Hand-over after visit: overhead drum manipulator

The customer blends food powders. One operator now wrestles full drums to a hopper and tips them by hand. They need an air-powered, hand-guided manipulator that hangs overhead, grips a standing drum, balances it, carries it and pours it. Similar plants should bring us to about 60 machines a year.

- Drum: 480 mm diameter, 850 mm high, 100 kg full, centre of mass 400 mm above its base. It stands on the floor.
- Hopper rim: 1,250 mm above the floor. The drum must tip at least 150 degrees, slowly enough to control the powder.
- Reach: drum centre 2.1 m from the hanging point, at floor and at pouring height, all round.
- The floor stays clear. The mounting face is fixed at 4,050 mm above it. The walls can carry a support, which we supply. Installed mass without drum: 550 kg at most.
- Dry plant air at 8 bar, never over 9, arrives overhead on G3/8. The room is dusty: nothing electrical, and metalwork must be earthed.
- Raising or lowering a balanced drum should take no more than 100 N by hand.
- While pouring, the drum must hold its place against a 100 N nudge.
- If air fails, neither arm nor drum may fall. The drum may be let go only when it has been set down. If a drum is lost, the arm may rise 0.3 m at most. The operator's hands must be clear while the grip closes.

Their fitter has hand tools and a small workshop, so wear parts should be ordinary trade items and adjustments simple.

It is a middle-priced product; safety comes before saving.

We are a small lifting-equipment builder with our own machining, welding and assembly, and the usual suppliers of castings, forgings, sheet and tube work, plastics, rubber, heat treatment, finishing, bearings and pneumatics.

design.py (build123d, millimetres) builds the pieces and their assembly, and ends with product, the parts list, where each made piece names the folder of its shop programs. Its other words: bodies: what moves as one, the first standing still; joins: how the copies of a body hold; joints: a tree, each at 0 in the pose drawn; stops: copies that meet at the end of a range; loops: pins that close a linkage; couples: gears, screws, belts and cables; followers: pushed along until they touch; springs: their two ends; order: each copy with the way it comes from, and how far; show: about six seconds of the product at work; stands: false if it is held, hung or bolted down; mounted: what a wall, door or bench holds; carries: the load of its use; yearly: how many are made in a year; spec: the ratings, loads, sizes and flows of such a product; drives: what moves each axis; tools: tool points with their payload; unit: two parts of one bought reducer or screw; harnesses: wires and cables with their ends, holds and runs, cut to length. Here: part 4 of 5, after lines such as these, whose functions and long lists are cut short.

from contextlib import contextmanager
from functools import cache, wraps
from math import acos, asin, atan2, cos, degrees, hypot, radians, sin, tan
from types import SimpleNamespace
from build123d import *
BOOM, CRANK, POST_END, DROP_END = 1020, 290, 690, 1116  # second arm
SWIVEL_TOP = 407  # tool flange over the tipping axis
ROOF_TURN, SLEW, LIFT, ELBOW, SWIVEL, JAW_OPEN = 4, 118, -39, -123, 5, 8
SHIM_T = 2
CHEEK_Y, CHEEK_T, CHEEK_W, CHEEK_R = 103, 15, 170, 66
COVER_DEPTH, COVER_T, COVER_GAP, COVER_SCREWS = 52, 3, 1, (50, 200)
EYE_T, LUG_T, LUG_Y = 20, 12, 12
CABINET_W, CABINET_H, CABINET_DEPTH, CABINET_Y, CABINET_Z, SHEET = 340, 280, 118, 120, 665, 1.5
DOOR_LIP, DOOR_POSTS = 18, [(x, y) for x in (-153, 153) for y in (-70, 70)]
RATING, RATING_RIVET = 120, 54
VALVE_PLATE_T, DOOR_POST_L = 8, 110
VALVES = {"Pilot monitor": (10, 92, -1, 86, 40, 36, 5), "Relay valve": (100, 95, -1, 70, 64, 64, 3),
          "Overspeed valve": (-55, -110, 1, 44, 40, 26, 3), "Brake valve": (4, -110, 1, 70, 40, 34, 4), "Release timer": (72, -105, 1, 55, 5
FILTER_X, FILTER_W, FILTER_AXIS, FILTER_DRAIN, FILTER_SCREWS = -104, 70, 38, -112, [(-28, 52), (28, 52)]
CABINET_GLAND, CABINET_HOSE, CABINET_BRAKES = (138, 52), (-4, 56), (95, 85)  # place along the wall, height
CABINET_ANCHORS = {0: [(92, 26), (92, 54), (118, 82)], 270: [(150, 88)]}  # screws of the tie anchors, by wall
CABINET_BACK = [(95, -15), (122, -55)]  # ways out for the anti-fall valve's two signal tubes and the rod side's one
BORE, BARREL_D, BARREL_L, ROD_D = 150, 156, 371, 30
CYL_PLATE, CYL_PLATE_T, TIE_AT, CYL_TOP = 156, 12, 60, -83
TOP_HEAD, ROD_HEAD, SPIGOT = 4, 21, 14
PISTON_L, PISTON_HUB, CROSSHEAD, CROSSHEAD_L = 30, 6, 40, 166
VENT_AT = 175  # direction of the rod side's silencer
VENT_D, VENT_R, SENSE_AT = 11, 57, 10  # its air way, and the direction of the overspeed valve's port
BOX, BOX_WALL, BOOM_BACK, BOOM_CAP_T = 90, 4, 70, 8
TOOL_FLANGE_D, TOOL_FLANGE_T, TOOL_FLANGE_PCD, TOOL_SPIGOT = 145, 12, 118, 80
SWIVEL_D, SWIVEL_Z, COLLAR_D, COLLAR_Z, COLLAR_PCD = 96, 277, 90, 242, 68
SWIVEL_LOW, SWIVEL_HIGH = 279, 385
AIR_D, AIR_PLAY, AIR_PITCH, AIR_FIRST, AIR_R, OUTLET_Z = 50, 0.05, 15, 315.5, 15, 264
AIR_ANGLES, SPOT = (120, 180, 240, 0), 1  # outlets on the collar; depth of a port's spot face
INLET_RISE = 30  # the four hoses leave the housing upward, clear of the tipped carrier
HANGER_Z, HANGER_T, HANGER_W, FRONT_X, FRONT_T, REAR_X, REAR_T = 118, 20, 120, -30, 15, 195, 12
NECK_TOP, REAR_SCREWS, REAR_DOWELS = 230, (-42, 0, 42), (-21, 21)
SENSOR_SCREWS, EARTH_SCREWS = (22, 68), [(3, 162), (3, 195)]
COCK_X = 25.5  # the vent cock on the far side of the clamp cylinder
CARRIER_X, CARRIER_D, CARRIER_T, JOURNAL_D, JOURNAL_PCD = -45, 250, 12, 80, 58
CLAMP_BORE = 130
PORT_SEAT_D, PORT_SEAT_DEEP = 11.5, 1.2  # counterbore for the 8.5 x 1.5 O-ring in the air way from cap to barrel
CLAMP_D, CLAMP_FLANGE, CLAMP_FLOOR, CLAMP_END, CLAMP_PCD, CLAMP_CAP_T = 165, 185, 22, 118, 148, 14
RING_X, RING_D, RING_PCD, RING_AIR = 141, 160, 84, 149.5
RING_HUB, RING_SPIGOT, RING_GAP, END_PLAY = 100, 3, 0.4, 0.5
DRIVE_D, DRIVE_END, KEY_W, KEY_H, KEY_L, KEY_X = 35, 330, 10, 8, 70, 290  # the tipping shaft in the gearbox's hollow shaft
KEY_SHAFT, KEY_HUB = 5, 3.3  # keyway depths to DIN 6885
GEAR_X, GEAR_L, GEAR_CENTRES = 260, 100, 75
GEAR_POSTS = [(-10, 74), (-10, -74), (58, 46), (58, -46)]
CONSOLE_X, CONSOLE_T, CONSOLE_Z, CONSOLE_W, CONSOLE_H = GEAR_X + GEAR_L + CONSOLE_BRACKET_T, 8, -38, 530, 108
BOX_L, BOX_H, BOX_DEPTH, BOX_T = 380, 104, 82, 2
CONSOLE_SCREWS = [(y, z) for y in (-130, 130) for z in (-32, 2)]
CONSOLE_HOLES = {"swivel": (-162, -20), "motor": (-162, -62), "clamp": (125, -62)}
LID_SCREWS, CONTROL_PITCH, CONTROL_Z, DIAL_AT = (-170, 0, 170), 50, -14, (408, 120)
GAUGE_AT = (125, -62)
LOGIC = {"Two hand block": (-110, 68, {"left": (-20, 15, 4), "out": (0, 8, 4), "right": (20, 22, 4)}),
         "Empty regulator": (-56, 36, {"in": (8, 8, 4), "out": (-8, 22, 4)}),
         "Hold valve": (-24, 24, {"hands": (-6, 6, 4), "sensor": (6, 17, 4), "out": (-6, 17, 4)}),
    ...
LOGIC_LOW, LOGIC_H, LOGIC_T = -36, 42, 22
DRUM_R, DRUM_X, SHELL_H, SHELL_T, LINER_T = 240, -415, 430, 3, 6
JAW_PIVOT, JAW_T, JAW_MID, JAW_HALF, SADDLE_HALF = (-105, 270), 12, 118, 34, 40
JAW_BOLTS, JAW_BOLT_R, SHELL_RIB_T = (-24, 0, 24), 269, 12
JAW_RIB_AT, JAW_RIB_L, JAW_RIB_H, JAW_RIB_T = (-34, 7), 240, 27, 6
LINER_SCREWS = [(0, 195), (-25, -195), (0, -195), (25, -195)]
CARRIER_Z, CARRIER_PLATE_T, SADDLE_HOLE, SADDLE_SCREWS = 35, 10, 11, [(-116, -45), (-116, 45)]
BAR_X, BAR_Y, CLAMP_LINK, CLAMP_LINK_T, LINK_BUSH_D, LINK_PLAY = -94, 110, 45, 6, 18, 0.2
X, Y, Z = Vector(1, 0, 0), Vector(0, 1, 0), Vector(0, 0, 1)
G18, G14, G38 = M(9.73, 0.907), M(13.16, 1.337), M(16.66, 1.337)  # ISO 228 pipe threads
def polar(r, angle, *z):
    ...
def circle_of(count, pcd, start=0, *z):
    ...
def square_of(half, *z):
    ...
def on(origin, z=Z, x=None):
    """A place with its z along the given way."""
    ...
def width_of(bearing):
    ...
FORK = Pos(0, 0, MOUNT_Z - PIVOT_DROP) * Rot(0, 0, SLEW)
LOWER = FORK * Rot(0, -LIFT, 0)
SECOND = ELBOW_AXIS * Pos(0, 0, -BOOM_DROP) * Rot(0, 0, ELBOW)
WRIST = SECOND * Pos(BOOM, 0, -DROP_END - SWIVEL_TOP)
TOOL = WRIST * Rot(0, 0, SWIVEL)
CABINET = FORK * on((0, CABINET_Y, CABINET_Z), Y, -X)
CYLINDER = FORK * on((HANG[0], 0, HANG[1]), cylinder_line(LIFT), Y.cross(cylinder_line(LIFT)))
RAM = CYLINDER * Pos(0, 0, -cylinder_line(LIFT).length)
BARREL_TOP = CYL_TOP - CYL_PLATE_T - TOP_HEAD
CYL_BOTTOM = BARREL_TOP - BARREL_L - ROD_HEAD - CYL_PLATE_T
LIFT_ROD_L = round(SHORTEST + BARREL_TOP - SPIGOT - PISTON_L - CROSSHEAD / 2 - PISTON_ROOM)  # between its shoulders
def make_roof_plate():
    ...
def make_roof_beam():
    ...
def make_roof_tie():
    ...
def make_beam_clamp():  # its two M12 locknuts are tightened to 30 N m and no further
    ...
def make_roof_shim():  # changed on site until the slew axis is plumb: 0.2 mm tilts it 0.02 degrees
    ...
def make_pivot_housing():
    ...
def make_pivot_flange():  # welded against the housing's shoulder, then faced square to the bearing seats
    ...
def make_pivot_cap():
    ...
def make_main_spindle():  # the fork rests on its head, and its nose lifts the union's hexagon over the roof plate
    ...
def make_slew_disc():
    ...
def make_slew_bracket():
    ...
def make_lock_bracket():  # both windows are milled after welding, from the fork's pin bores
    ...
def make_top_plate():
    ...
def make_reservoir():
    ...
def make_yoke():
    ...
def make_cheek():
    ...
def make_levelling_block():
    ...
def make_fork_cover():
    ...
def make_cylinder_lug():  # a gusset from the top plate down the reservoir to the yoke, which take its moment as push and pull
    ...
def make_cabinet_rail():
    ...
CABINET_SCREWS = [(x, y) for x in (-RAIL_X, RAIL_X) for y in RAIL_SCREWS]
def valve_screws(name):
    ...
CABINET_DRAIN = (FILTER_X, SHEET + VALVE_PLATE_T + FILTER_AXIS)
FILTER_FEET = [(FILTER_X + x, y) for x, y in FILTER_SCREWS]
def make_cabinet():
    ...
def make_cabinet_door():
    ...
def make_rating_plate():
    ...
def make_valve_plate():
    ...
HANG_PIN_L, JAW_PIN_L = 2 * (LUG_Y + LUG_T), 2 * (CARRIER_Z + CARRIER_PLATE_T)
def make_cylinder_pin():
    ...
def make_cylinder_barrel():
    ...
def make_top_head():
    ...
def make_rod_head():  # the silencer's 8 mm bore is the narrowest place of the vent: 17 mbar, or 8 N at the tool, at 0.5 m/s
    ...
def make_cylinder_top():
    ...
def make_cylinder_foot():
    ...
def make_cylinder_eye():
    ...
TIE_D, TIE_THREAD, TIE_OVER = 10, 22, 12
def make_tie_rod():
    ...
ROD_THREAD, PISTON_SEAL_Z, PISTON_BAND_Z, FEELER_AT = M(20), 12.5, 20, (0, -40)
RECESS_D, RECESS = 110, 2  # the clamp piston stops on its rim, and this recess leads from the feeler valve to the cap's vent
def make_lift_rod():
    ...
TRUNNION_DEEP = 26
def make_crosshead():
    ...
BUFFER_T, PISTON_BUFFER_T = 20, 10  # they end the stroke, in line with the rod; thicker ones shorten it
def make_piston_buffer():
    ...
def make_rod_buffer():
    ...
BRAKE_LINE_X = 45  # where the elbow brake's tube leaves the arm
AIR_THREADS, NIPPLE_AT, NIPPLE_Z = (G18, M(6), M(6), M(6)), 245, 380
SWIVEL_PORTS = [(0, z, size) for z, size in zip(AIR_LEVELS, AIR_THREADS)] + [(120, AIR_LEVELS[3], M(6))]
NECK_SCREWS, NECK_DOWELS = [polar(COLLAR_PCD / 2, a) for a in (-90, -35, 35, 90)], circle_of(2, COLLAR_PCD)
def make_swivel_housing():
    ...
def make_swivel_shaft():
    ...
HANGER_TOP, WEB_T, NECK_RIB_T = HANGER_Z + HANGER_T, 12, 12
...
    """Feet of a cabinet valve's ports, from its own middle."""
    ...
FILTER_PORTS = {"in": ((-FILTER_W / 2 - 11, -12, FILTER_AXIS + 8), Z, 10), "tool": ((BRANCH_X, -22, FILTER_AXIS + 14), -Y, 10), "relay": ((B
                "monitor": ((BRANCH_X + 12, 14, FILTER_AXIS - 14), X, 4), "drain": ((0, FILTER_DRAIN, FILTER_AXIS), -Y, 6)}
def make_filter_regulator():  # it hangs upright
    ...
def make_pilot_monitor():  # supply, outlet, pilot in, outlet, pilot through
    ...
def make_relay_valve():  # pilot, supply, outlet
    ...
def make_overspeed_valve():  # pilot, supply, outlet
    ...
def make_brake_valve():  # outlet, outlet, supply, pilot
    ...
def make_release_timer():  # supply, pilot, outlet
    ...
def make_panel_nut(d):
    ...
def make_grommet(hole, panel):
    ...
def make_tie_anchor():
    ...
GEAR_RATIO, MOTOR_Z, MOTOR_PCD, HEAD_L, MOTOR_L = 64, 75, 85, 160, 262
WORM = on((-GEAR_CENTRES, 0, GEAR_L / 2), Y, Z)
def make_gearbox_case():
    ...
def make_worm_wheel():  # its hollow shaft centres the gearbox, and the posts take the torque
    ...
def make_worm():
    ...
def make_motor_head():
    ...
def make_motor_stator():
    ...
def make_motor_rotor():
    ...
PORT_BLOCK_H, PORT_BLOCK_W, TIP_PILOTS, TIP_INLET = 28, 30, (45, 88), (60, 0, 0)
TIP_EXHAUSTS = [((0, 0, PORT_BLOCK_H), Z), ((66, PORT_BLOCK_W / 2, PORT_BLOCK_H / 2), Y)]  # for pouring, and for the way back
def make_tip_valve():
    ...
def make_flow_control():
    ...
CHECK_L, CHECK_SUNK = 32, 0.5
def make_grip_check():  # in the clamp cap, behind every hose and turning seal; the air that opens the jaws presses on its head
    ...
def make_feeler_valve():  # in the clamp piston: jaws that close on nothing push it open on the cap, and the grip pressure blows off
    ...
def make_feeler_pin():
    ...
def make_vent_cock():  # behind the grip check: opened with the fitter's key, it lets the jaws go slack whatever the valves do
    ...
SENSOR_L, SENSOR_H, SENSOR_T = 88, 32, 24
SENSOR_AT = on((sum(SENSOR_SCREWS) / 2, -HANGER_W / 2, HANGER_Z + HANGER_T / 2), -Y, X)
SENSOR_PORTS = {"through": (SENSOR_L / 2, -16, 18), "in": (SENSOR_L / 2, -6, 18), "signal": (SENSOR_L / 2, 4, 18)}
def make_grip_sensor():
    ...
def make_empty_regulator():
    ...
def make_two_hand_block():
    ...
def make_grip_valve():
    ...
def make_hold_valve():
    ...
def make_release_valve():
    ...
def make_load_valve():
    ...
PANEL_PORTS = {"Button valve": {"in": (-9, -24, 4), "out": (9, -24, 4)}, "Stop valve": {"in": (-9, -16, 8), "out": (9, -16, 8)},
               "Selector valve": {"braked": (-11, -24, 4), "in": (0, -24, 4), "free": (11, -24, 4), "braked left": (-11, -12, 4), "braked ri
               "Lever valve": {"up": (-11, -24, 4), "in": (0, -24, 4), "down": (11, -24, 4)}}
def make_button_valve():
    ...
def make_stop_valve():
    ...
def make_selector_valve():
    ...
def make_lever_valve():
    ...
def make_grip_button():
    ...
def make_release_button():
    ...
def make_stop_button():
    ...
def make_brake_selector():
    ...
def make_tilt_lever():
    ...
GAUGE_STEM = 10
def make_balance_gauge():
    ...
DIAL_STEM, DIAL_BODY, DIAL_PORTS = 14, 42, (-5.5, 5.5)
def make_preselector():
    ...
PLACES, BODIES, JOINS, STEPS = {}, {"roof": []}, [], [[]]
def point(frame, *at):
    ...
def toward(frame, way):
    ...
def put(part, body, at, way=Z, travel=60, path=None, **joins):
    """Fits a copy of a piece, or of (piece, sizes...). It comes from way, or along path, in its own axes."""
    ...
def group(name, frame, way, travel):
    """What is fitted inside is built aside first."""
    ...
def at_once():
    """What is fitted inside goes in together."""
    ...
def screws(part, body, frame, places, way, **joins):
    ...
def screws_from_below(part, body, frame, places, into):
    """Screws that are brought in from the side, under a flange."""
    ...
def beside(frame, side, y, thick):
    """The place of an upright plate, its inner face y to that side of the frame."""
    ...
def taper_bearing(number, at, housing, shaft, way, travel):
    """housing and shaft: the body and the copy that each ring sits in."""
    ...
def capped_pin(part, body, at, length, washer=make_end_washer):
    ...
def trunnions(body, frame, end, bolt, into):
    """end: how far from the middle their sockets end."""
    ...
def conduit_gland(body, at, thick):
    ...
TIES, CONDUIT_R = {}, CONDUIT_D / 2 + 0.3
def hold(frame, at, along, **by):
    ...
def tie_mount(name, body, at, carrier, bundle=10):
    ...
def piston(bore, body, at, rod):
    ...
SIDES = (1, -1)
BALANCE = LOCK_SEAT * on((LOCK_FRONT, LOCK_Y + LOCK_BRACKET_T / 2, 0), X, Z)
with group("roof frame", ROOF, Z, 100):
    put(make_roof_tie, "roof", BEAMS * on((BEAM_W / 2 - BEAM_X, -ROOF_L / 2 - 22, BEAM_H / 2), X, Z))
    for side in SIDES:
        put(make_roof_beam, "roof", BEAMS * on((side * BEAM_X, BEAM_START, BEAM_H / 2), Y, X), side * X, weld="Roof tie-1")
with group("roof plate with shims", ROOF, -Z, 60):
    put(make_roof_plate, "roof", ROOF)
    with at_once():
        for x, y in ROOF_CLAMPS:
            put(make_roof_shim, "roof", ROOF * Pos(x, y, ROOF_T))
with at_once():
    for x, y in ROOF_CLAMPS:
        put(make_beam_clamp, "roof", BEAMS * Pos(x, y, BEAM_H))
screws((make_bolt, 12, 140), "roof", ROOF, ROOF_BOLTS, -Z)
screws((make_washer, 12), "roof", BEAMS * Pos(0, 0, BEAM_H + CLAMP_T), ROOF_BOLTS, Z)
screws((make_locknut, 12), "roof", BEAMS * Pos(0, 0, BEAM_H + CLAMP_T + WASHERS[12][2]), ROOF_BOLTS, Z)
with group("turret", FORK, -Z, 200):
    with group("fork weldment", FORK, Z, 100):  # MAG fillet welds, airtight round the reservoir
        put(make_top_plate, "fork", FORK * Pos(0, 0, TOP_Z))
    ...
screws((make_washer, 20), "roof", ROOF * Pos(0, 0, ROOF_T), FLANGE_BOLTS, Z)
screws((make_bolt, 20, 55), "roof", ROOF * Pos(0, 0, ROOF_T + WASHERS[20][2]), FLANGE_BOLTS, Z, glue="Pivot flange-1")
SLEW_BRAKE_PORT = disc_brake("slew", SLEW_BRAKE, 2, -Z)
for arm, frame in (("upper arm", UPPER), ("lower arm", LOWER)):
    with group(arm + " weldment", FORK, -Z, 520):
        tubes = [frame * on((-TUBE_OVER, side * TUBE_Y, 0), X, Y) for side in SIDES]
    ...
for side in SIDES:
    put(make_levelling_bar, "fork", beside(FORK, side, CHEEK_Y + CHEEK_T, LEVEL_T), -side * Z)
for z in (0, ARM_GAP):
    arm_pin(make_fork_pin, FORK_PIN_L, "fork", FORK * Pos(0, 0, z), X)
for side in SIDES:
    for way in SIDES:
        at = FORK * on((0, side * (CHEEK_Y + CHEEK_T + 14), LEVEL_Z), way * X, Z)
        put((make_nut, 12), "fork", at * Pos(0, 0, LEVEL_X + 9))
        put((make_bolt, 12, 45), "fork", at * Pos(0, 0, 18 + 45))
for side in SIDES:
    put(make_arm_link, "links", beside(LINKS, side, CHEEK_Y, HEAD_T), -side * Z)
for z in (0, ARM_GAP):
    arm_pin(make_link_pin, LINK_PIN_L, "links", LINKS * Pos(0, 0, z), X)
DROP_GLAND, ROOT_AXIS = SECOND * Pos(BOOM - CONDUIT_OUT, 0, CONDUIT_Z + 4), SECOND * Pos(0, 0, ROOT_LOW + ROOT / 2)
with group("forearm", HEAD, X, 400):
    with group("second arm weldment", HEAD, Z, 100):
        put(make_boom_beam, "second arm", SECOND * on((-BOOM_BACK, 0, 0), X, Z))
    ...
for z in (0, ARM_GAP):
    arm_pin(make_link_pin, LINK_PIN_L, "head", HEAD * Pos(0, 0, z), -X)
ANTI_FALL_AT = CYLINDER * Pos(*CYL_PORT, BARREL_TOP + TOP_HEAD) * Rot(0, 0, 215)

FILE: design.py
with group("balancing cylinder", CYLINDER, -X, 250):
    put(make_cylinder_foot, "cylinder", CYLINDER * Pos(0, 0, CYL_BOTTOM))
    with group("rod head with bush", CYLINDER, Z, 60):
        at = CYLINDER * on((0, 0, BARREL_TOP - BARREL_L), -Z, X)
        put(make_rod_head, "cylinder", at)
        put(make_rod_bush, "cylinder", at, press="Rod head-1")
        put((make_o_ring, BORE - 5.5, 3), "cylinder", at * Pos(0, 0, -SPIGOT / 2), -Z)
        put(make_piston_buffer, "cylinder", at * Pos(0, 0, -SPIGOT - PISTON_BUFFER_T), -Z, glue="Rod head-1")
        put(make_silencer, "cylinder", at * on(polar(BARREL_D / 2, VENT_AT, ROD_HEAD / 2), polar(1, VENT_AT, 0)))
        SENSE_PORT = at * Rot(0, 0, SENSE_AT) * on((BARREL_D / 2 - SPOT, 0, ROD_HEAD / 2), X, -Z)
        put((make_elbow_fitting, 4), "cylinder", SENSE_PORT)
    put(make_cylinder_barrel, "cylinder", CYLINDER * Pos(0, 0, BARREL_TOP - BARREL_L))
    with group("lift piston", CYLINDER, Z, 520):
        put(make_lift_rod, "ram", RAM * Pos(0, 0, CROSSHEAD / 2))
        piston(BORE, "ram", RAM * Pos(0, 0, CROSSHEAD / 2 + LIFT_ROD_L), "Lift rod-1")
    with group("top head with seal", CYLINDER, Z, 60):
        put(make_top_head, "cylinder", CYLINDER * Pos(0, 0, BARREL_TOP))
        put((make_o_ring, BORE - 5.5, 3), "cylinder", CYLINDER * Pos(0, 0, BARREL_TOP - SPIGOT / 2), -Z)
    with group("cylinder top with eye", CYLINDER, Z, 60):
        put(make_cylinder_top, "cylinder", CYLINDER * Pos(0, 0, CYL_TOP - CYL_PLATE_T))
        put(make_cylinder_eye, "cylinder", beside(CYLINDER, 1, -EYE_T / 2, EYE_T), Y, weld="Cylinder top-1")
        for side in SIDES:
            put(make_flanged_bush, "cylinder", CYLINDER * on((0, side * EYE_T / 2, 0), side * Y), press="Cylinder eye-1")
    with at_once():
        for at in square_of(TIE_AT, CYL_BOTTOM - TIE_OVER):
            put(make_tie_rod, "cylinder", CYLINDER * Pos(at), travel=450)
    screws((make_nut, 10), "cylinder", CYLINDER, square_of(TIE_AT, CYL_TOP), Z)
    screws((make_nut, 10), "cylinder", CYLINDER, square_of(TIE_AT, CYL_BOTTOM), -Z)
    put(make_anti_fall_valve, "cylinder", ANTI_FALL_AT)
    put(make_rod_buffer, "ram", RAM * Pos(0, 0, CROSSHEAD / 2), -Z, 100, glue="Crosshead-1")
    put(make_crosshead, "ram", RAM * on((0, CROSSHEAD_L / 2, 0), -Y, X), -Y, 100)
    put((make_locknut, 20), "ram", RAM * on((0, 0, -CROSSHEAD / 2), -Z))
capped_pin(make_cylinder_pin, "fork", CYLINDER * on((0, HANG_PIN_L / 2, 0), -Y), HANG_PIN_L)
trunnions("ram", RAM, CROSSHEAD_L / 2 - TRUNNION_DEEP, 70, "Crosshead-1")

# valve cabinet
VALVE_FACE = CABINET * Pos(0, 0, SHEET + VALVE_PLATE_T)
CABINET_OUTLET = CABINET * on((CABINET_GLAND[0], -CABINET_H / 2, CABINET_GLAND[1]), -Y)
HOSE_OUTLET = CABINET * on((CABINET_W / 2 - SHEET, *CABINET_HOSE), X)
BRAKE_OUTLET = CABINET * on((SHEET - CABINET_W / 2, -CABINET_BRAKES[0], CABINET_BRAKES[1]), -X)
DRAIN_OUTLET = CABINET * on((CABINET_DRAIN[0], SHEET - CABINET_H / 2, CABINET_DRAIN[1]), -Y)
BACK_OUTLET, SENSE_OUTLET = [CABINET * on((x, y, SHEET), -Z) for x, y in CABINET_BACK]
with group("cabinet with grommets", CABINET, Z, 60):
    put(make_cabinet, "fork", CABINET)
    for at in (DRAIN_OUTLET, BACK_OUTLET, SENSE_OUTLET):
        put((make_grommet, 16, SHEET), "fork", at)
with group("valve board", CABINET, Z, 150):
    put(make_valve_plate, "fork", CABINET * Pos(0, 0, SHEET))
    put(make_filter_regulator, "fork", VALVE_FACE * Pos(FILTER_X, 0))
    screws((make_cap_screw, 4, 16), "fork", VALVE_FACE * Pos(0, 0, VALVE_FOOT), FILTER_FEET, Z)
    for valve in (make_pilot_monitor, make_relay_valve, make_overspeed_valve, make_brake_valve, make_release_timer):
        put(valve, "fork", VALVE_FACE * Pos(*VALVES[valve.title()][:2]))
        screws((make_cap_screw, 4, 16), "fork", VALVE_FACE * Pos(0, 0, VALVE_FOOT), valve_screws(valve.title()), Z)
    screws((make_standoff, DOOR_POST_L), "fork", VALVE_FACE, DOOR_POSTS, Z)
    tie_mount("board", "fork", VALVE_FACE * on((-10, -36, 0), Z, -X), "Valve plate-1", 5)
screws((make_cap_screw, 8, 20), "fork", VALVE_FACE, CABINET_SCREWS, Z)
conduit_gland("fork", CABINET_OUTLET, SHEET)
for at in (HOSE_OUTLET, BRAKE_OUTLET):
    put((make_grommet, 20, SHEET), "fork", at)
for wall, places in CABINET_ANCHORS.items():
    for u, v in places:
        at = CABINET * Rot(0, 0, wall) * on(((CABINET_H if wall % 180 else CABINET_W) / 2, u, v), X)
        put(make_tie_anchor, "fork", at * on((0, 0, -SHEET), -Z), -Y, CABINET_DEPTH)
        put((make_button_screw, 5, 8), "fork", at, travel=20)

# tool
ALONG = TOOL * on((0, 0, 0), X, Y)
GEAR, MOTOR = ALONG * Pos(0, 0, GEAR_X), TOOL * Pos(GEAR_X + GEAR_L / 2, -GEAR_CENTRES, MOTOR_Z)
SENSOR, GAUGE = TOOL * SENSOR_AT, TOOL * on((PANEL_X, *GAUGE_AT), X, Y)
LOGIC_FACE, DIAL = ALONG * Pos(0, 0, CONSOLE_X + CONSOLE_T), TOOL * Pos(*DIAL_AT, BOX_Z + BOX_H / 2)
PANEL, PANEL_VALVES = {name: TOOL * on((PANEL_X - BOX_T, y, CONTROL_Z), X, Y) for name, y in CONTROLS.items()}, {}
OPERATORS = {"release": (make_release_button, make_button_valve), "grip": (make_grip_button, make_button_valve), "tilt": (make_tilt_lever, make_lever_valve),
             "stop": (make_stop_button, make_stop_valve), "brake": (make_brake_selector, make_selector_valve)}
SWIVEL_IN = [WRIST * Rot(0, 0, angle) * on((SWIVEL_D / 2 - SPOT, 0, z), X, Y) * Rot(0, 0, 0 if angle else INLET_RISE) for angle, z, _ in SWIVEL_PORTS]
SWIVEL_OUT = [TOOL * Rot(0, 0, angle) * on((COLLAR_D / 2 - SPOT, 0, OUTLET_Z), X, (0, way, -1)) for angle, way in zip(AIR_ANGLES, (-1.5, -1, 2, 1))]
RING_IN = [ALONG * Rot(0, 0, angle) * on((RING_D / 2 - SPOT, 0, x), X, -Y) for angle, x in RING_PORTS]
PILOT_IN = [MOTOR * on((x, -PORT_BLOCK_W / 2, MOTOR_L + PORT_BLOCK_H / 2), -Y, (-0.6, 0, -1)) for x in TIP_PILOTS]


def air_fitting(tube, body, at):
    put((make_supply_fitting if BANJOS[tube][0] == G18 else make_elbow_fitting, tube), body, at)


def lining(liner, shell, body, frame):
    put(liner, body, frame, -X, glue=shell)
    for angle, z in LINER_SCREWS:
        at = frame * Rot(0, 0, angle)
        put((make_countersunk_screw, 6, 16), body, at * on((DRUM_R + 0.6, 0, z), -X), travel=30)
        put((make_locknut, 6), body, at * on((SHELL_R, 0, z), X), travel=20)


def link_bolt(body, at):
    reach = JAW_T / 2 + LINK_PLAY + CLAMP_LINK_T
    put((make_bolt, 10, 40), body, at * Pos(0, 0, reach), travel=90)
    put((make_locknut, 10), body, at * on((0, 0, -reach), -Z))


JAWS = {"far": 1, "near": -1}

with group("tool assembly", TOOL, -Z, 80):
    with group("hanger weldment", TOOL, Z, 100):
        put(make_hanger_top, "tool", TOOL * Pos(0, 0, HANGER_Z))
        put(make_hanger_front, "tool", ALONG * Pos(0, 0, FRONT_X), -Y, weld="Hanger top-1")
        put(make_neck_web, "tool", beside(TOOL * Pos(0, 0, HANGER_TOP), 1, -WEB_T / 2, WEB_T), Y, weld="Hanger top-1")
        ribs = [put(make_neck_rib, "tool", TOOL * on((FRONT_X + 4 + (1 - side) * NECK_RIB_T / 2, 0, HANGER_TOP), side * X, side * Y), X, weld=["Hanger top-1", "Neck web-1"]) for side in SIDES]
        put(make_neck_cap, "tool", TOOL * Pos(0, 0, NECK_TOP), weld=["Neck web-1", *ribs])
    screws((make_button_screw, 6, 12), "tool", TOOL, [(x, -WEB_T / 2, z) for x, z in EARTH_SCREWS], -Y)
    with group("swivel", TOOL, Z, 60):
        put(make_swivel_shaft, "tool", TOOL * Pos(0, 0, COLLAR_Z))
        screws((make_set_screw, 12, 10), "tool", TOOL, [polar(AIR_R, a, COLLAR_Z + 0.5) for a in AIR_ANGLES], -Z, glue="Swivel shaft-1")
        screws((make_dowel, 8, 16), "tool", TOOL * Pos(0, 0, COLLAR_Z + 9), NECK_DOWELS, -Z, press="Swivel shaft-1")
        for at, tube in zip(SWIVEL_OUT, (8, 4, 4, 4)):
            air_fitting(tube, "tool", at)
        rings = ("second arm", "Swivel housing-1"), ("tool", "Swivel shaft-1")
        taper_bearing("32010", WRIST * on((0, 0, SWIVEL_LOW + width_of("32010")), -Z), *rings, -Z, 160)
        with group("swivel housing with seals", TOOL, Z, 160):
            put(make_swivel_housing, "second arm", WRIST * Pos(0, 0, SWIVEL_Z))
            for k in range(5):
                put((make_o_ring, 49.5, 3), "second arm", WRIST * Pos(0, 0, AIR_FIRST + (k - 0.5) * AIR_PITCH), travel=120)
            for at, tube in zip(SWIVEL_IN, (10, 6, 6, 6, 4)):
                air_fitting(tube, "second arm", at)
            put(make_grease_nipple, "second arm", WRIST * Rot(0, 0, NIPPLE_AT) * on((SWIVEL_D / 2, 0, NIPPLE_Z), X))
        taper_bearing("32008", WRIST * Pos(0, 0, SWIVEL_HIGH), *rings, Z, 60)
        put((make_shaft_nut, 40), "tool", TOOL * Pos(0, 0, SWIVEL_HIGH + width_of("32008")), glue="Swivel shaft-1")
    with at_once():
        for x, y in NECK_SCREWS:
            put((make_cap_screw, 10, 25), "tool", TOOL * on((x, y, NECK_TOP), -Z), travel=160, glue="Swivel shaft-1")
    screws((make_dowel, 8, 24), "tool", TOOL, [(REAR_X - 13, y, HANGER_Z + HANGER_T / 2) for y in REAR_DOWELS], X, press="Hanger top-1")

    with at_once():
        at = ALONG * Pos(0, 0, FRONT_X + FRONT_T - BALLS["61816"][2])
        put((make_outer_ring, "61816"), "tool", at, travel=240, press="Hanger front-1")
        put((make_inner_ring, "61816"), "tipper", at, press="Clamp barrel-1")
    with group("clamp cylinder", TOOL, X, 330):
        put(make_clamp_barrel, "tipper", ALONG)
        put((make_set_screw, 6, 6), "tipper", ALONG * on((0, CLAMP_D / 2, CLAMP_FLOOR + 3), Y), glue="Clamp barrel-1")
        put((make_o_ring, 29.5, 3), "tipper", ALONG * Pos(0, 0, -2), -Z)
        put(make_rod_bush, "tipper", ALONG * Pos(0, 0, CARRIER_X + CARRIER_T), -Z, press="Clamp barrel-1")
        put((make_dowel, 8, 24), "tipper", ALONG * Pos(*DOWEL, CARRIER_X + 0.5), -Z, press="Clamp barrel-1")
        put((make_dowel, STOP_PIN_D, STOP_PIN_L), "tipper", ALONG * Pos(STOP_R, 0, FRONT_X + 1), -Z, press="Clamp barrel-1")
        put(make_vent_cock, "tipper", ALONG * on((CLAMP_D / 2 - SPOT, 0, COCK_X), X), glue="Clamp barrel-1")
        with group("clamp piston", TOOL, X, 260):
            put(make_clamp_rod, "clamp rod", ALONG * Pos(0, 0, BAR_X))
            piston(CLAMP_BORE, "clamp rod", ALONG * Pos(0, 0, BAR_X + CLAMP_ROD_L), "Clamp rod-1")
            FEELER_SEAT = ALONG * Pos(*FEELER_AT, BAR_X + CLAMP_ROD_L + PISTON_L - RECESS)
            with at_once():
                put(make_feeler_valve, "clamp rod", FEELER_SEAT, glue="Piston 130-1")
                put(make_feeler_pin, "feeler pin", FEELER_SEAT)
        put((make_o_ring, 8.5, 1.5), "tipper", ALONG * Pos(0, CLAMP_PCD / 2, CLAMP_END - PORT_SEAT_DEEP / 2))
        with group("clamp cap with plugs", TOOL, X, 40):
            at = ALONG * Pos(0, 0, CLAMP_END)
            put(make_clamp_cap, "tipper", at)
            put(make_grip_check, "tipper", at * on((0, CAP_AIR_R, CHECK_SUNK - SPIGOT), -Z), glue="Clamp cap-1")
            put((make_set_screw, 8, 8), "tipper", at * on((0, CLAMP_FLANGE / 2 - 0.5, CLAMP_CAP_T / 2), Y), glue="Clamp cap-1")
            put((make_o_ring, CLAMP_BORE - 5.5, 3), "tipper", at * Pos(0, 0, -SPIGOT / 2), -Z)
        screws((make_cap_screw, 8, 30), "tipper", ALONG, circle_of(6, CLAMP_PCD, 0, CAP_BACK), Z)
    with group("air ring with seals", TOOL, X, 220):
        put(make_air_ring, "tool", ALONG * Pos(0, 0, RING_START))
        for k in range(3):
            put((make_o_ring, 49.5, 3), "tool", ALONG * Pos(0, 0, RING_AIR + (k - 0.5) * AIR_PITCH), travel=70)
        for at in RING_IN:
            air_fitting(4, "tool", at)
    with at_once():
        put((make_outer_ring, "6008"), "tool", ALONG * Pos(0, 0, REAR_BEARING_X), travel=170)
        put((make_inner_ring, "6008"), "tipper", ALONG * Pos(0, 0, REAR_BEARING_X), press="Clamp cap-1")
    put(make_hanger_rear, "tool", ALONG * Pos(0, 0, REAR_X), travel=160)
    at = ALONG * Pos(0, 0, REAR_X + REAR_T)
    screws((make_cap_screw, 10, 30), "tool", at, [(y, HANGER_Z + HANGER_T / 2) for y in REAR_SCREWS], Z)
    screws((make_cap_screw, 6, 20), "tool", at, circle_of(4, RING_PCD, 45), Z)
    put(make_key, "tipper", TOOL * on((KEY_X, DRIVE_D / 2 - KEY_SHAFT, 0), Y, X))
    put(make_shaft_guard, "tool", ALONG * Pos(0, 0, REAR_X + RING_SPIGOT + 0.3), travel=150)
    for y, z in GEAR_POSTS:
        put(make_gear_post, "tool", at * Pos(y, z), glue="Hanger rear-1")
    with at_once():
        put(make_gearbox_case, "tool", GEAR, travel=100)
        put(make_worm_wheel, "tipper", GEAR)
        put(make_worm, "tip rotor", GEAR * WORM)
    put(make_console_bracket, "tool", GEAR * Pos(0, 0, GEAR_L))
    screws((make_cap_screw, 8, 130), "tool", ALONG * Pos(0, 0, CONSOLE_X), GEAR_POSTS, Z)
    with at_once():
        put(make_motor_head, "tool", MOTOR)
        put(make_motor_stator, "tool", MOTOR)
        put(make_motor_rotor, "tip rotor", MOTOR)
    screws((make_cap_screw, 6, 18), "tool", MOTOR, circle_of(4, MOTOR_PCD, 45, 8), Z)
    put(make_tip_valve, "tool", MOTOR * Pos(0, 0, MOTOR_L))
    screws((make_cap_screw, 5, 35), "tool", MOTOR, circle_of(2, 34, 0, MOTOR_L + PORT_BLOCK_H), Z)
    for at, way in TIP_EXHAUSTS:
        put(make_flow_control, "tool", MOTOR * Pos(0, 0, MOTOR_L) * on(at, way))
    for at in PILOT_IN:
        put(make_pilot_exhaust, "tool", at)
    tie_mount("neck", "tool", TOOL * on((125, WEB_T / 2, 168), Y, X), "Neck web-1", 15)
    tie_mount("hanger", "tool", TOOL * on((160, -HANGER_W / 2, HANGER_Z + HANGER_T / 2), -Y, -X), "Hanger top-1")
    put(make_grip_sensor, "tool", SENSOR)
    screws((make_cap_screw, 4, 30), "tool", SENSOR, [(x - sum(SENSOR_SCREWS) / 2, 0, SENSOR_T) for x in SENSOR_SCREWS], Z)

    with group("console", TOOL, X, 60):
        put(make_console_plate, "tool", ALONG * Pos(0, 0, CONSOLE_X))
        put(make_console_box, "tool", TOOL * on((PANEL_X, 0, BOX_Z), -X, -Y), -Z, weld="Console plate-1")
        put(make_handle, "tool", TOOL * Pos(CONSOLE_X + CONSOLE_T, 0, CONSOLE_Z), X, 100, weld="Console plate-1")
        for valve in (make_two_hand_block, make_empty_regulator, make_hold_valve, make_grip_valve, make_release_valve, make_load_valve):
            put(valve, "tool", LOGIC_FACE * Pos(LOGIC[valve.title()][0], 0), -Y, 110)
            screws((make_countersunk_screw, 4, 16), "tool", ALONG * Pos(0, 0, CONSOLE_X + 0.3), logic_screws(valve.title()), -Z)
        put(make_preselector, "tool", DIAL)
        put((make_panel_nut, 25), "tool", DIAL * on((0, 0, -BOX_T), -Z), travel=110)
        for name, at in PANEL.items():
            head, valve = OPERATORS[name.split()[0]]
            PANEL_VALVES[name] = put(valve, "tool", at, -Y, 110)
            put(head, "tool", at * Pos(0, 0, BOX_T), travel=12)
        put(make_balance_gauge, "tool", GAUGE, travel=20)
        put((make_panel_nut, 25), "tool", GAUGE * on((0, 0, -BOX_T), -Z, -Y), path=[20 * Z, 60 * X])
        for y, z in CONSOLE_HOLES.values():
            put((make_grommet, 24, CONSOLE_T), "tool", ALONG * on((y, z, CONSOLE_X + CONSOLE_T), -Z))
    screws((make_washer, 8), "tool", GEAR * Pos(0, 0, GEAR_L), CONSOLE_SCREWS, -Z)
    screws((make_cap_screw, 8, 20), "tool", GEAR * Pos(0, 0, GEAR_L - WASHERS[8][2]), CONSOLE_SCREWS, -Z)

    with group("carrier weldment", TOOL, -X, 110):
        put(make_carrier_disc, "tipper", ALONG * Pos(0, 0, CARRIER_X))
        for z in (CARRIER_Z, -CARRIER_Z - CARRIER_PLATE_T):
            put(make_carrier_plate, "tipper", TOOL * Pos(0, 0, z), -X, weld="Carrier disc-1")
    screws((make_countersunk_screw, 10, 30), "tipper", ALONG, circle_of(4, JOURNAL_PCD, 45, CARRIER_X + 0.3), -Z, glue="Clamp barrel-1")
    with group("crossbar with links", TOOL, -X, 120):
        put(make_crossbar, "clamp rod", TOOL * on((BAR_X, BAR_L / 2, 0), -Y))
        for jaw, side in JAWS.items():
            at = TOOL * Pos(BAR_X, side * BAR_Y, 0)
            put(make_link_bush, jaw + " links", at * Pos(0, 0, -JAW_T / 2 - LINK_PLAY))
            for face in (at, at * Rot(180, 0, 0)):
                put(make_clamp_link, jaw + " links", face * Pos(0, 0, JAW_T / 2 + LINK_PLAY))
            link_bolt(jaw + " links", at)
    put((make_bolt, 16, 55), "clamp rod", TOOL * on((BAR_X - BAR_W / 2, 0, 0), -X), travel=90, glue="Clamp rod-1")
    for jaw, side in JAWS.items():
        body, lever = jaw + " jaw", TOOL * Pos(BAR_X - CLAMP_LINK, side * BAR_Y, 0)
        pivot = TOOL * Pos(JAW_PIVOT[0], side * JAW_PIVOT[1]) * Rot(0, 0, -side * JAW_OPEN)
        drum, over = pivot * Pos(JAW_DRUM.X, side * JAW_DRUM.Y) * Rot(0, 0, side * JAW_MID), Rot(90 - 90 * side, 0, 0)
        with group(jaw + " jaw arm", TOOL, -X, 130):
            hub = put(make_jaw_hub, body, pivot * Pos(0, 0, -HUB_L / 2))
            jaw_arm = put(make_jaw_arm, body, pivot * over * Pos(0, 0, -JAW_T / 2), weld=hub)
            put(make_jaw_rib, body, beside(pivot * Pos(JAW_RIB_AT[0], side * JAW_RIB_AT[1], JAW_T / 2), 1, -JAW_RIB_T / 2, JAW_RIB_T), Y, weld=jaw_arm)
            for way in SIDES:
                put(make_flanged_bush, body, pivot * on((0, 0, way * HUB_L / 2), way * Z), press=hub)
            put(make_link_bush, jaw + " links", lever * Pos(0, 0, -JAW_T / 2 - LINK_PLAY))
        capped_pin(make_jaw_pin, "tipper", pivot * Pos(0, 0, -JAW_PIN_L / 2), JAW_PIN_L, make_jaw_washer)
        link_bolt(jaw + " links", lever)
        with group(jaw + " shell", TOOL, -Z, 8):
            shell = put(make_jaw_shell, body, drum)
            rib = put(make_shell_rib, body, drum * Pos(0, 0, -JAW_T / 2 - SHELL_RIB_T), X, weld=shell)
            put(make_shell_rim, body, drum * Pos(0, 0, (SHELL_H - SHELL_T) / 2) * over * Pos(0, 0, -SHELL_T / 2), X, weld=shell)
            put(make_shell_edge, body, drum * Rot(0, 0, side * (JAW_HALF - 1.5)) * Pos(SHELL_R + 12.5, 0, -SHELL_H / 2), X, weld=shell)
            lining(make_jaw_liner, shell, body, drum)
        STEPS[-1][-1].update({"from": toward(drum, -X), "travel": 60})
        screws((make_bolt, 10, 25), body, drum, [polar(JAW_BOLT_R, a, JAW_T / 2) for a in JAW_BOLTS], Z, glue=rib)
    seat = CARRIER_Z + CARRIER_PLATE_T + SHIM_T  # the saddle's fork is two shims wider than the carrier
    put(make_saddle_shim, "tipper", TOOL * Pos(0, 0, seat - SHIM_T))
    with group("saddle", TOOL, -X, 90):
        drum = TOOL * Pos(DRUM_X, 0, 0)
        put(make_saddle_shell, "tipper", drum)
        for z in (seat, -seat - CARRIER_PLATE_T):
            put(make_saddle_rib, "tipper", TOOL * Pos(0, 0, z), X, weld="Saddle shell-1")
        lining(make_saddle_liner, "Saddle shell-1", "tipper", drum)
    put(make_saddle_shim, "tipper", TOOL * Pos(0, 0, -seat), Y, 130)
    for k, way in enumerate(SIDES, 1):
        screws((make_cap_screw, 10, 25), "tipper", TOOL * Pos(0, 0, way * (seat + CARRIER_PLATE_T)), SADDLE_SCREWS, way * Z, glue=f"Carrier plate-{k}")
LAST_SCREW = screws_from_below((make_cap_screw, 10, 25), "second arm", WRIST * Pos(0, 0, SWIVEL_TOP - TOOL_FLANGE_T), circle_of(6, TOOL_FLANGE_PCD, 30), "Tool flange-1")[-1]

# covers, once the hoses are laid
LID = TOOL * Pos(CONSOLE_X, 0, CONSOLE_Z - CONSOLE_H / 2 - BOX_T)
put(make_console_lid, "tool", LID, -Z)
screws((make_cap_screw, 4, 10), "tool", LID, [(CONSOLE_T / 2, y) for y in LID_SCREWS], -Z)
DOOR = VALVE_FACE * Pos(0, 0, DOOR_POST_L + SHEET)
with group("door with rating plate", CABINET, Z, 60):
    put(make_cabinet_door, "fork", DOOR * Rot(180, 0, 0))
    put(make_rating_plate, "fork", DOOR)
    screws((make_rivet, 3, 3), "fork", DOOR, square_of(RATING_RIVET, SHEET), Z)
screws((make_button_screw, 6, 12), "fork", DOOR, DOOR_POSTS, Z)
for side in SIDES:
    at = FORK * on((0, side * (CHEEK_Y + CHEEK_T), 0), side * Y, -side * X)
    screws((make_standoff, COVER_GAP + COVER_DEPTH - COVER_T), "fork", at, [(0, z) for z in COVER_SCREWS], Z)
    at = at * Pos(0, 0, COVER_GAP)
    put(make_fork_cover, "fork", at, travel=80)
    screws((make_washer, 6), "fork", at, [(0, z, COVER_DEPTH) for z in COVER_SCREWS], Z)
    screws((make_button_screw, 6, 12), "fork", at, [(0, z, COVER_DEPTH + WASHERS[6][2]) for z in COVER_SCREWS], Z)


def copies(function, *sizes):
    return [at * function(*sizes) for at in PLACES[function.title(*sizes)]]


# ================================================================ air lines
# There are no electrics. Plant air at 8 bar comes in by the inlet check and the rotary union and fills the reservoir. The filter
# regulator feeds relay valve, pilot monitor and tool. Every valve vents its outlet when it is off, and every brake is on without air.
#   stop:    all the tool's air passes the stop valve. Pressed, it vents motor, clamp, pilot and free signal; the grip check keeps the
#            drum, and the vent cock on the clamp cylinder frees the jaws with the fitter's key. Nothing starts again when it is reset.
#   balance: empty regulator or preselector > load valve > pilot monitor > relay valve > anti-fall valve > cylinder (4.3 to 6.5 bar).
#            The load valve passes the dial only while the grip sensor reports a drum. If a lost tube drops the pilot, the monitor shuts
#            the anti-fall valve and starves the brake valve. The relay's choke holds the sinking arm to 0.5 m/s; the flow fuse stops a faster one.
#   brakes:  selector at free > free signal > elbow brake and brake valve (7 bar, so it also guards the supply); brake valve > slew brake,
#            and > overspeed valve > balance valve > lift lock. The arm moves at any angle of tip, but lifts only if the dial matches the load.
#   runaway: an arm that rises at over 0.6 m/s raises 25 mbar on the rod side, and the overspeed valve sets the lock: with a full drum
#            lost, it stands within 0.25 m. The balance valve then keeps the lock on until the cylinder matches the load.
#   tipping: selector at braked > tilt lever > pilots of the tip valve on the motor, so it pours only with all brakes on. The motor's
#            320 l/min come by 10 and 8 mm tube at 6 bar, and leave by one flow control each way: 8 degrees/s to pour, 22 to return.
#   grip:    selector at braked > grip buttons, 300 apart > two-hand block > hold valve > grip valve > grip sensor > air ring > grip check >
#            rod side of the clamp cylinder. The jaws stop when either hand lets go. The throttled air reaches 6 bar only when they stall
#            on a drum, as empty jaws open the feeler valve; the sensor then holds the grip valve and sets the load valve, against the shut lock.
#   release: both release buttons return the load valve, whose nozzle lets the pilot down to empty in 3 s; the dial stays as it is.
#            Lock's air > release timer > release valve, with the buttons > grip valve > cap side of the clamp cylinder. The timer reads the
#            cylinder itself: only a drum that stands leaves the unlocked arm at its empty pressure for 1 s. One that hangs sinks, still gripped.
# Supply, balance pilot, release permission and free signal run in the conduit and through the swivel's four passages.
HARNESSES = []
TUBE_BORES = {4: 2.5, 6: 4, 8: 5.5, 10: 7, 12: 8}


def points(frame, *places):
    return [point(frame, *at) for at in places]


def port(copy, frame, at, way):
    return {"on": copy, "by": "fitting", "at": point(frame, *at), "out": toward(frame, way)}


def banjo_port(frame, sizes):
    copy = next(f"{name}-{k}" for name, places in PLACES.items() for k, at in enumerate(places, 1) if at is frame)
    return port(copy, frame, (sizes[3] - PORT_H, 0, sizes[2]), X)


def valve_port(name, k):
    x, y, side = VALVES[name][:3]
    return port(name + "-1", VALVE_FACE * Pos(x, y), valve_ports(name)[k], side * Y)


def filter_port(name):
    return port("Filter regulator-1", VALVE_FACE * Pos(FILTER_X, 0), *FILTER_PORTS[name][:2])


def balance_port(name):
    return port("Balance valve-1", BALANCE, BALANCE_PORTS[name], X)


def sensor_port(name):
    return port("Grip sensor-1", SENSOR, SENSOR_PORTS[name], X)


def panel_port(control, name):
    copy = PANEL_VALVES[control]
    x, z, _ = PANEL_PORTS[copy.rpartition("-")[0]][name]
    return port(copy, PANEL[control], (x, -15, z), -Y)


def logic_port(valve, name):
    y, _, ports = LOGIC[valve]
    return port(valve + "-1", LOGIC_FACE, (y + ports[name][0], LOGIC_LOW, ports[name][1]), -Y)


def run(start, length, through, end, **cover):
    return {"via": [start, length, *through, end], **cover}


def harness(name, after, ends, runs, tubes, holds=None):
    """tubes: (diameter, colour, from, to)."""
    HARNESSES.append({"name": name, "after": after, "ends": ends, "holds": holds or {}, "runs": runs,
                      "cables": [{"kind": f"{colour} PU hose {d}x{TUBE_BORES[d]}", "d": d, "from": a, "to": b} for d, colour, a, b in tubes]})


def air_line(name, after, d, start, length, through, end, colour="black"):
    harness(name, after, {"in": start, "out": end}, [run("in", length, through, "out")], [(d, colour, "in", "out")])


def board_line(name, d, start, end, length, *through):
    air_line(name, LAST_SCREW, d, start, length, points(VALVE_FACE, *through), end, "blue")


def console_line(name, start, end, length, *through, d=4):
    air_line(name, LAST_SCREW, d, start, length, points(TOOL, *through), end, "blue")


# in the cabinet
board_line("Reservoir line", 10, port("Tank fitting-1", TANK_OUTLET, (0, 0, FITTING_L - PORT_H), Z), filter_port("in"), 265, (-14, -4, 70), (-70, -12, 98), (-125, -14, 94))
board_line("Relay supply", 8, filter_port("relay"), valve_port("Relay valve", 1), 270, (-10, -66, 44), (50, -46, 56), (96, 10, 44))
board_line("Monitor supply", 4, filter_port("monitor"), valve_port("Pilot monitor", 0), 85, (-6, 30, 23))
board_line("Brake supply", 4, valve_port("Pilot monitor", 1), valve_port("Brake valve", 2), 175, (14, 0, 20))
board_line("Lock supply", 4, valve_port("Brake valve", 1), valve_port("Overspeed valve", 1), 105, (-30, -52, 14))
board_line("Relay pilot", 4, valve_port("Pilot monitor", 4), valve_port("Relay valve", 0), 95, (62, 34, 30))
board_line("Filter drain", 6, filter_port("drain"), {"by": "open", "body": "fork", "at": point(DRAIN_OUTLET, 0, 0, 30), "out": toward(DRAIN_OUTLET, -Z)}, 57)

air_line("Cylinder hose", LAST_SCREW, 12, valve_port("Relay valve", 2), 530,
         [point(HOSE_OUTLET, 0, 0, 0), *points(FORK, (-225, 165, 676), (-288, 80, 702), (-340, -10, 715), (-335, -68, 686))], banjo_port(ANTI_FALL_AT, ANTI_FALL), "grey")
harness("Anti fall lines", LAST_SCREW,
        {"monitor": valve_port("Pilot monitor", 3), "timer": valve_port("Release timer", 1),
         **{name: port("Anti fall valve-1", ANTI_FALL_AT, at, polar(1, ANTI_FALL_SIDE, 0)) for name, at in ANTI_FALL_PORTS.items()}},
        [run("monitor", 140, points(VALVE_FACE, (45, 20, 26), (78, -6, 32)), "pair"), run("timer", 85, points(VALVE_FACE, (84, -38, 30)), "pair"),
         run("pair", 155, [point(BACK_OUTLET, 0, 0, 4), point(FORK, -108, 66, 668)], "lug"),
         run("lug", 210, points(FORK, (-262, 36, 680), (-294, 6, 668)), "pilot"), run("lug", 215, points(FORK, (-262, 36, 674), (-294, 6, 658)), "sense")],
        [(4, "white", "monitor", "pilot"), (4, "white", "sense", "timer")],
        {"pair": hold(BACK_OUTLET, (0, 0, -14), Z), "lug": TIES["lug"]})

harness("Overspeed line", LAST_SCREW, {"valve": valve_port("Overspeed valve", 0), "cylinder": banjo_port(SENSE_PORT, BANJOS[4])},
        [run("valve", 100, points(VALVE_FACE, (-58, -48, 12)), "board"),
         run("board", 320, [*points(VALVE_FACE, (60, -52, 8), (104, -56, 10)), point(SENSE_OUTLET, 0, 0, 4), point(FORK, -130, 72, 585)], "high"),
         run("high", 90, [], "low"), run("low", 172, points(CYLINDER, (83, 24, -400)), "cylinder")],
        [(4, "black", "cylinder", "valve")],
        {"board": TIES["board"], **{name: hold(CYLINDER, (TIE_AT + 6, TIE_AT - 4.2, z), -Z, tie="Tie rod-4") for name, z in (("high", -240), ("low", -330))}})
harness("Fork brakes", LAST_SCREW,
        {"slew valve": valve_port("Brake valve", 0), "lock valve": valve_port("Overspeed valve", 2), "timer": valve_port("Release timer", 0),
         "slew": banjo_port(SLEW_BRAKE_PORT, QUICK_EXHAUST), "balance in": balance_port("in"), "balance out": balance_port("timer")},
        [run("slew valve", 110, points(VALVE_FACE, (-20, -56, 34), (-16, -62, 62)), "inside"), run("lock valve", 114, points(VALVE_FACE, (-30, -64, 30), (-18, -70, 54), (-30, -78, 74)), "inside"),
         run("timer", 155, points(VALVE_FACE, (40, -54, 50), (0, -68, 78)), "inside"),
         run("inside", 235, [point(BRAKE_OUTLET, 0, 0, -20), point(BRAKE_OUTLET, 0, 0, 10), point(FORK, 222, 180, 580)], "outside"),
         run("outside", 115, [], "balance in"), run("outside", 120, [], "balance out"),
         run("outside", 315, points(FORK, (190, 96, 650), (112, 50, 745)), "tie"), run("tie", 175, points(FORK, (86, -85, 722), (58, -120, 700)), "slew")],
        [(4, "black", "slew valve", "slew"), (4, "black", "lock valve", "balance in"), (4, "black", "balance out", "timer")],
        {"inside": hold(VALVE_FACE, (-55, -80, 78), -X), "outside": hold(FORK, (232, 135, 588), -Y), "tie": TIES["tie"]})
air_line("Lock line", LAST_SCREW, 4, balance_port("lock"), 270, points(FORK, (292, 66, 570), (278, 66, 618)), banjo_port(LOCK_PORT, QUICK_EXHAUST))

MAIN_LINES = {"supply": (filter_port("tool"), 10, "black"), "pilot": (valve_port("Pilot monitor", 2), 6, "green"),
              "permission": (valve_port("Release timer", 2), 6, "green"), "free": (valve_port("Brake valve", 3), 6, "black")}
CONDUIT = {"cover": "grey conduit 22"}
harness("Arm conduit", LAST_SCREW,
        {**{line: end for line, (end, *_) in MAIN_LINES.items()},
         **{"swivel " + line: banjo_port(at, BANJOS[tube]) for (line, (_, tube, _)), at in zip(MAIN_LINES.items(), SWIVEL_IN)}},
        [run("supply", 295, points(VALVE_FACE, (-10, -68, 66), (60, -62, 72), (122, -72, 56)), "cabinet"),
         run("pilot", 300, points(VALVE_FACE, (26, 10, 18), (76, -40, 16), (130, -66, 36)), "cabinet"),
         run("permission", 180, points(VALVE_FACE, (116, -45, 36)), "cabinet"),
         run("free", 245, points(VALVE_FACE, (46, -48, 42), (106, -44, 52)), "cabinet"),
         run("cabinet", 710, points(FORK, (-146, 145, 390), (-125, 78, 270), (-45, 60, 135)), "arm 1", **CONDUIT),
         run("arm 1", 309, [], "arm 2", **CONDUIT),
         run("arm 2", 1640, [*points(LOWER, (580, 12, 52), (700, 0, -10), (830, 0, -95)), *points(SECOND, (-20, -175, -15), (54, -130, -147), (186, -70, -176), (390, -25, -118))], "boom", **CONDUIT),
         run("boom", 295, points(SECOND, (704, 0, -112)), "slant", **CONDUIT),
         run("slant", 425, points(SECOND, (925, 0, -360)), "post", **CONDUIT),
         run("post", 321, [], "drop", **CONDUIT),
         run("drop", 360, points(WRIST, (-74, 16, 560), (-20, 62, 495), (35, 100, 440)), "fan", cover="ties"),
         *[run("fan", length, [], "swivel " + line) for line, length in zip(MAIN_LINES, (98, 100, 89, 85))]],
        [(tube, colour, line, "swivel " + line) for line, (_, tube, colour) in MAIN_LINES.items()],
        {"cabinet": hold(CABINET_OUTLET, (0, 0, 11), Z, by="Conduit gland-2"),
         **{name: TIES[name] for name in ("arm 1", "arm 2", "boom", "slant", "post")},
         "drop": hold(DROP_GLAND, (0, 0, 11), -Z, by="Conduit gland-1"),
         "fan": hold(WRIST, (60, 88, 385), (0, -1, -1.2))})
air_line("Elbow brake line", LAST_SCREW, 4, banjo_port(SWIVEL_IN[4], BANJOS[4]), 2320,
         [*points(WRIST, (-84, 22, 385), (-88, 4, 435), (-35, 0, SWIVEL_TOP + TOOL_FLANGE_T + 30), (0, 0, 500)),
          *points(SECOND, (BOOM, 0, -POST_END), (BOOM - 20, 0, -CRANK), (BOOM - CRANK, 0, -20), (110, -5, 0), (BRAKE_LINE_X, -BOX / 2, 0), (10, -68, -2), (-70, -58, -10))],
         banjo_port(ELBOW_BRAKE_PORT, QUICK_EXHAUST))


def console_hole(name, x=CONSOLE_T / 2):
    return point(TOOL, CONSOLE_X + x, *CONSOLE_HOLES[name])


def console_breakout(name, way):
    return hold(TOOL, (CONSOLE_X + CONSOLE_T / 2, *CONSOLE_HOLES[name]), way)


DIAL_IN, DIAL_OUT = [port("Preselector-1", DIAL, (0, y, -DIAL_BODY), -Z) for y in DIAL_PORTS]
SLEEVE = {"cover": "white sleeve"}
FEED_LINES = {"supply": 8, "pilot": 4, "permission": 4, "free": 4}
harness("Console feed", LAST_SCREW,
        {**{"swivel " + line: banjo_port(at, BANJOS[tube]) for (line, tube), at in zip(FEED_LINES.items(), SWIVEL_OUT)},
         "supply": panel_port("stop", "in"), "pilot": logic_port("Load valve", "out"), "permission": logic_port("Release valve", "permission"), "free": panel_port("brake", "free")},
        [run("swivel supply", 190, points(TOOL, (36, 62, 212)), "neck"), run("swivel pilot", 255, points(TOOL, (-40, 48, 218), (10, 58, 196), (70, 30, 176)), "neck"),
         run("swivel permission", 230, points(TOOL, (30, -56, 236), (66, -14, 226), (88, 24, 204)), "neck"), run("swivel free", 145, points(TOOL, (62, 32, 212)), "neck"),
         run("neck", 485, [*points(TOOL, (205, 14, 176), (246, -45, 170), (256, -122, 130), (285, -158, 50)), console_hole("swivel", -25)], "console", **SLEEVE),
         run("console", 235, points(TOOL, (417, -154, -30), (432, -98, -70), (438, -29, -67)), "supply"),
         run("console", 362, points(TOOL, (401, -140, -43), (398, -55, -71), (396, 33, -77), (396, 123, -72)), "pilot"),
         run("console", 333, points(TOOL, (406, -145, -40), (398, -78, -81), (399, 3, -86), (402, 81, -76)), "permission"),
         run("console", 294, points(TOOL, (408, -152, -45), (412, -91, -72), (412, -23, -80), (420, 39, -61)), "free")],
        [(tube, "white", "swivel " + line, line) for line, tube in FEED_LINES.items()],
        {"neck": TIES["neck"], "console": console_breakout("swivel", X)})
harness("Motor lines", LAST_SCREW,
        {"supply": logic_port("Grip valve", "motor"), "up": panel_port("tilt", "up"), "down": panel_port("tilt", "down"),
         "motor supply": port("Tip valve-1", MOTOR * Pos(0, 0, MOTOR_L), TIP_INLET, -Z), "motor up": banjo_port(PILOT_IN[0], PILOT_EXHAUST), "motor down": banjo_port(PILOT_IN[1], PILOT_EXHAUST)},
        [run("supply", 221, points(TOOL, (401, -19, -74), (417, -80, -86), (412, -142, -74)), "console"), run("up", 152, points(TOOL, (423, -82, -63), (413, -141, -60)), "console"), run("down", 194, points(TOOL, (436, -60, -66), (437, -109, -77), (418, -155, -64)), "console"),
         run("console", 380, [console_hole("motor", -25), *points(TOOL, (290, -178, 10), (272, -150, 140))], "motor", **SLEEVE),
         run("motor", 140, [], "motor supply"), run("motor", 100, [], "motor up"), run("motor", 125, [], "motor down")],
        [(8, "black", "supply", "motor supply"), (4, "white", "up", "motor up"), (4, "black", "down", "motor down")],
        {"console": console_breakout("motor", -X), "motor": hold(TOOL, (302, -122, 235), (0.55, 0.2, 0.85))})
harness("Clamp lines", LAST_SCREW,
        {"grip": logic_port("Grip valve", "grip"), "release": logic_port("Grip valve", "release"), "set": logic_port("Load valve", "set"),
         "sensor": sensor_port("in"), "signal": sensor_port("signal"), "ring release": banjo_port(RING_IN[1], BANJOS[4])},
        [run("grip", 136, points(TOOL, (412, 63, -67), (415, 107, -64)), "console"),
         run("release", 111, points(TOOL, (407, 69, -65), (403, 105, -69)), "console"),
         run("set", 134, points(TOOL, (401, 168, -75), (416, 133, -74)), "console"),
         run("console", 475, [console_hole("clamp", -25), *points(TOOL, (280, 118, 10), (240, 62, 112), (230, -30, 132), (208, -78, 130))], "hanger"),
         run("hanger", 160, points(TOOL, (122, -66, 114), (124, -36, 104), (148, -18, 101)), "ring release"), run("hanger", 75, [], "sensor"), run("hanger", 75, [], "signal")],
        [(4, "black", "grip", "sensor"), (4, "black", "release", "ring release"), (4, "black", "signal", "set")],
        {"console": console_breakout("clamp", -X), "hanger": TIES["hanger"]})
air_line("Grip line", LAST_SCREW, 4, sensor_port("through"), 115, points(TOOL, (130, -68, 106), (146, -60, 80)), banjo_port(RING_IN[0], BANJOS[4]))

# in the console
console_line("Console supply", panel_port("stop", "out"), logic_port("Grip valve", "in"), 142, (434, 18, -71), (404, 54, -74), d=8)
console_line("Selector supply", logic_port("Grip valve", "selector"), panel_port("brake", "in"), 93, (407, 34, -64), (431, 47, -59))
console_line("Tilt supply", panel_port("brake", "braked"), panel_port("tilt", "in"), 142, (444, 19, -66), (446, -31, -66))
console_line("Left grip supply", panel_port("brake", "braked left"), panel_port("grip 1", "in"), 250, (451, 17, -66), (453, -61, -81), (443, -137, -65))
console_line("Right grip supply", panel_port("brake", "braked right"), panel_port("grip 2", "in"), 137, (441, 73, -64), (435, 117, -64))
console_line("Left hand", panel_port("grip 1", "out"), logic_port("Two hand block", "left"), 94, (431, -140, -59), (404, -133, -64))
console_line("Right hand", panel_port("grip 2", "out"), logic_port("Two hand block", "right"), 291, (429, 133, -62), (423, 68, -73), (424, 1, -69), (410, -64, -67))
console_line("Both hands", logic_port("Two hand block", "out"), logic_port("Hold valve", "hands"), 134, (387, -92, -75), (384, -50, -74))
console_line("Grip hold", logic_port("Load valve", "set tee"), logic_port("Hold valve", "sensor"), 225, (390, 141, -68), (384, 74, -69), (399, 10, -66))
console_line("Grip pilot", logic_port("Hold valve", "out"), logic_port("Grip valve", "grip pilot"), 127, (394, -22, -76), (388, 16, -75))
console_line("Release supply", logic_port("Grip valve", "buttons"), panel_port("release 1", "in"), 181, (415, -3, -69), (423, -46, -78), (428, -88, -66))
console_line("Release series", panel_port("release 1", "out"), panel_port("release 2", "in"), 234, (443, -69, -65), (436, 0, -82), (435, 69, -66))
console_line("Load reset", panel_port("release 2", "out"), logic_port("Load valve", "reset"), 113, (424, 122, -60), (403, 150, -67))
console_line("Release request", logic_port("Load valve", "reset tee"), logic_port("Release valve", "hands"), 113, (384, 133, -70), (392, 99, -69))
console_line("Release pilot", logic_port("Release valve", "out"), logic_port("Grip valve", "release pilot"), 129, (390, 84, -78), (391, 48, -77))
console_line("Empty supply", logic_port("Grip valve", "empty"), logic_port("Empty regulator", "in"), 134, (385, 1, -77), (389, -39, -78))
console_line("Empty pilot", logic_port("Empty regulator", "out"), logic_port("Load valve", "empty"), 267, (409, -38, -69), (416, 19, -75), (417, 78, -76), (407, 134, -72))
console_line("Preselector supply", logic_port("Grip valve", "dial"), DIAL_IN, 127, (395, 64, -73), (412, 97, -67))
console_line("Loaded pilot", DIAL_OUT, logic_port("Load valve", "dial"), 103, (403, 130, -63), (395, 158, -68))
console_line("Gauge line", logic_port("Load valve", "gauge"), port("Balance gauge-1", GAUGE, (0, 0, -GAUGE_STEM), -Z), 100, (405, 165, -64), (424, 140, -70))


if __name__ == "__main__":
    assembly = Compound(children=[
        *copies(make_roof_tie),  # Roof tie
        *copies(make_roof_beam),  # Roof beam
        *copies(make_roof_plate),  # Roof plate
        *copies(make_roof_shim),  # Roof shim
        *copies(make_beam_clamp),  # Beam clamp
        *copies(make_bolt, 12, 140),  # Bolt 12x140
        *copies(make_washer, 12),  # Washer 12
        *copies(make_locknut, 12),  # Locknut 12
        *copies(make_top_plate),  # Top plate
        *copies(make_main_spindle),  # Main spindle
        *copies(make_reservoir),  # Reservoir
        *copies(make_yoke),  # Yoke
        *copies(make_slew_bracket),  # Slew bracket
        *copies(make_lock_bracket),  # Lock bracket
        *copies(make_cylinder_lug),  # Cylinder lug
        *copies(make_cabinet_rail),  # Cabinet rail
        *copies(make_cheek),  # Cheek
        *copies(make_levelling_block),  # Levelling block
        *copies(make_pivot_housing),  # Pivot housing
        *copies(make_pivot_flange),  # Pivot flange
        *copies(make_slew_disc),  # Slew disc
        *copies(make_cap_screw, 8, 20),  # Cap screw 8x20
        *copies(make_bearing_cup, "30216"),  # Bearing cup 30216
        *copies(make_bearing_cone, "30216"),  # Bearing cone 30216
        *copies(make_shaft_seal, 100, 140, 12),  # Shaft seal 100x140x12
        *copies(make_shaft_nut, 80),  # Shaft nut 80
        *copies(make_pivot_cap),  # Pivot cap
        *copies(make_cap_screw, 5, 12),  # Cap screw 5x12
        *copies(make_standoff, 20),  # Standoff 20
        *copies(make_union_body),  # Union body
        *copies(make_union_rotor),  # Union rotor
        *copies(make_button_screw, 6, 12),  # Button screw 6x12
        *copies(make_inlet_check),  # Inlet check
        *copies(make_tank_fitting),  # Tank fitting
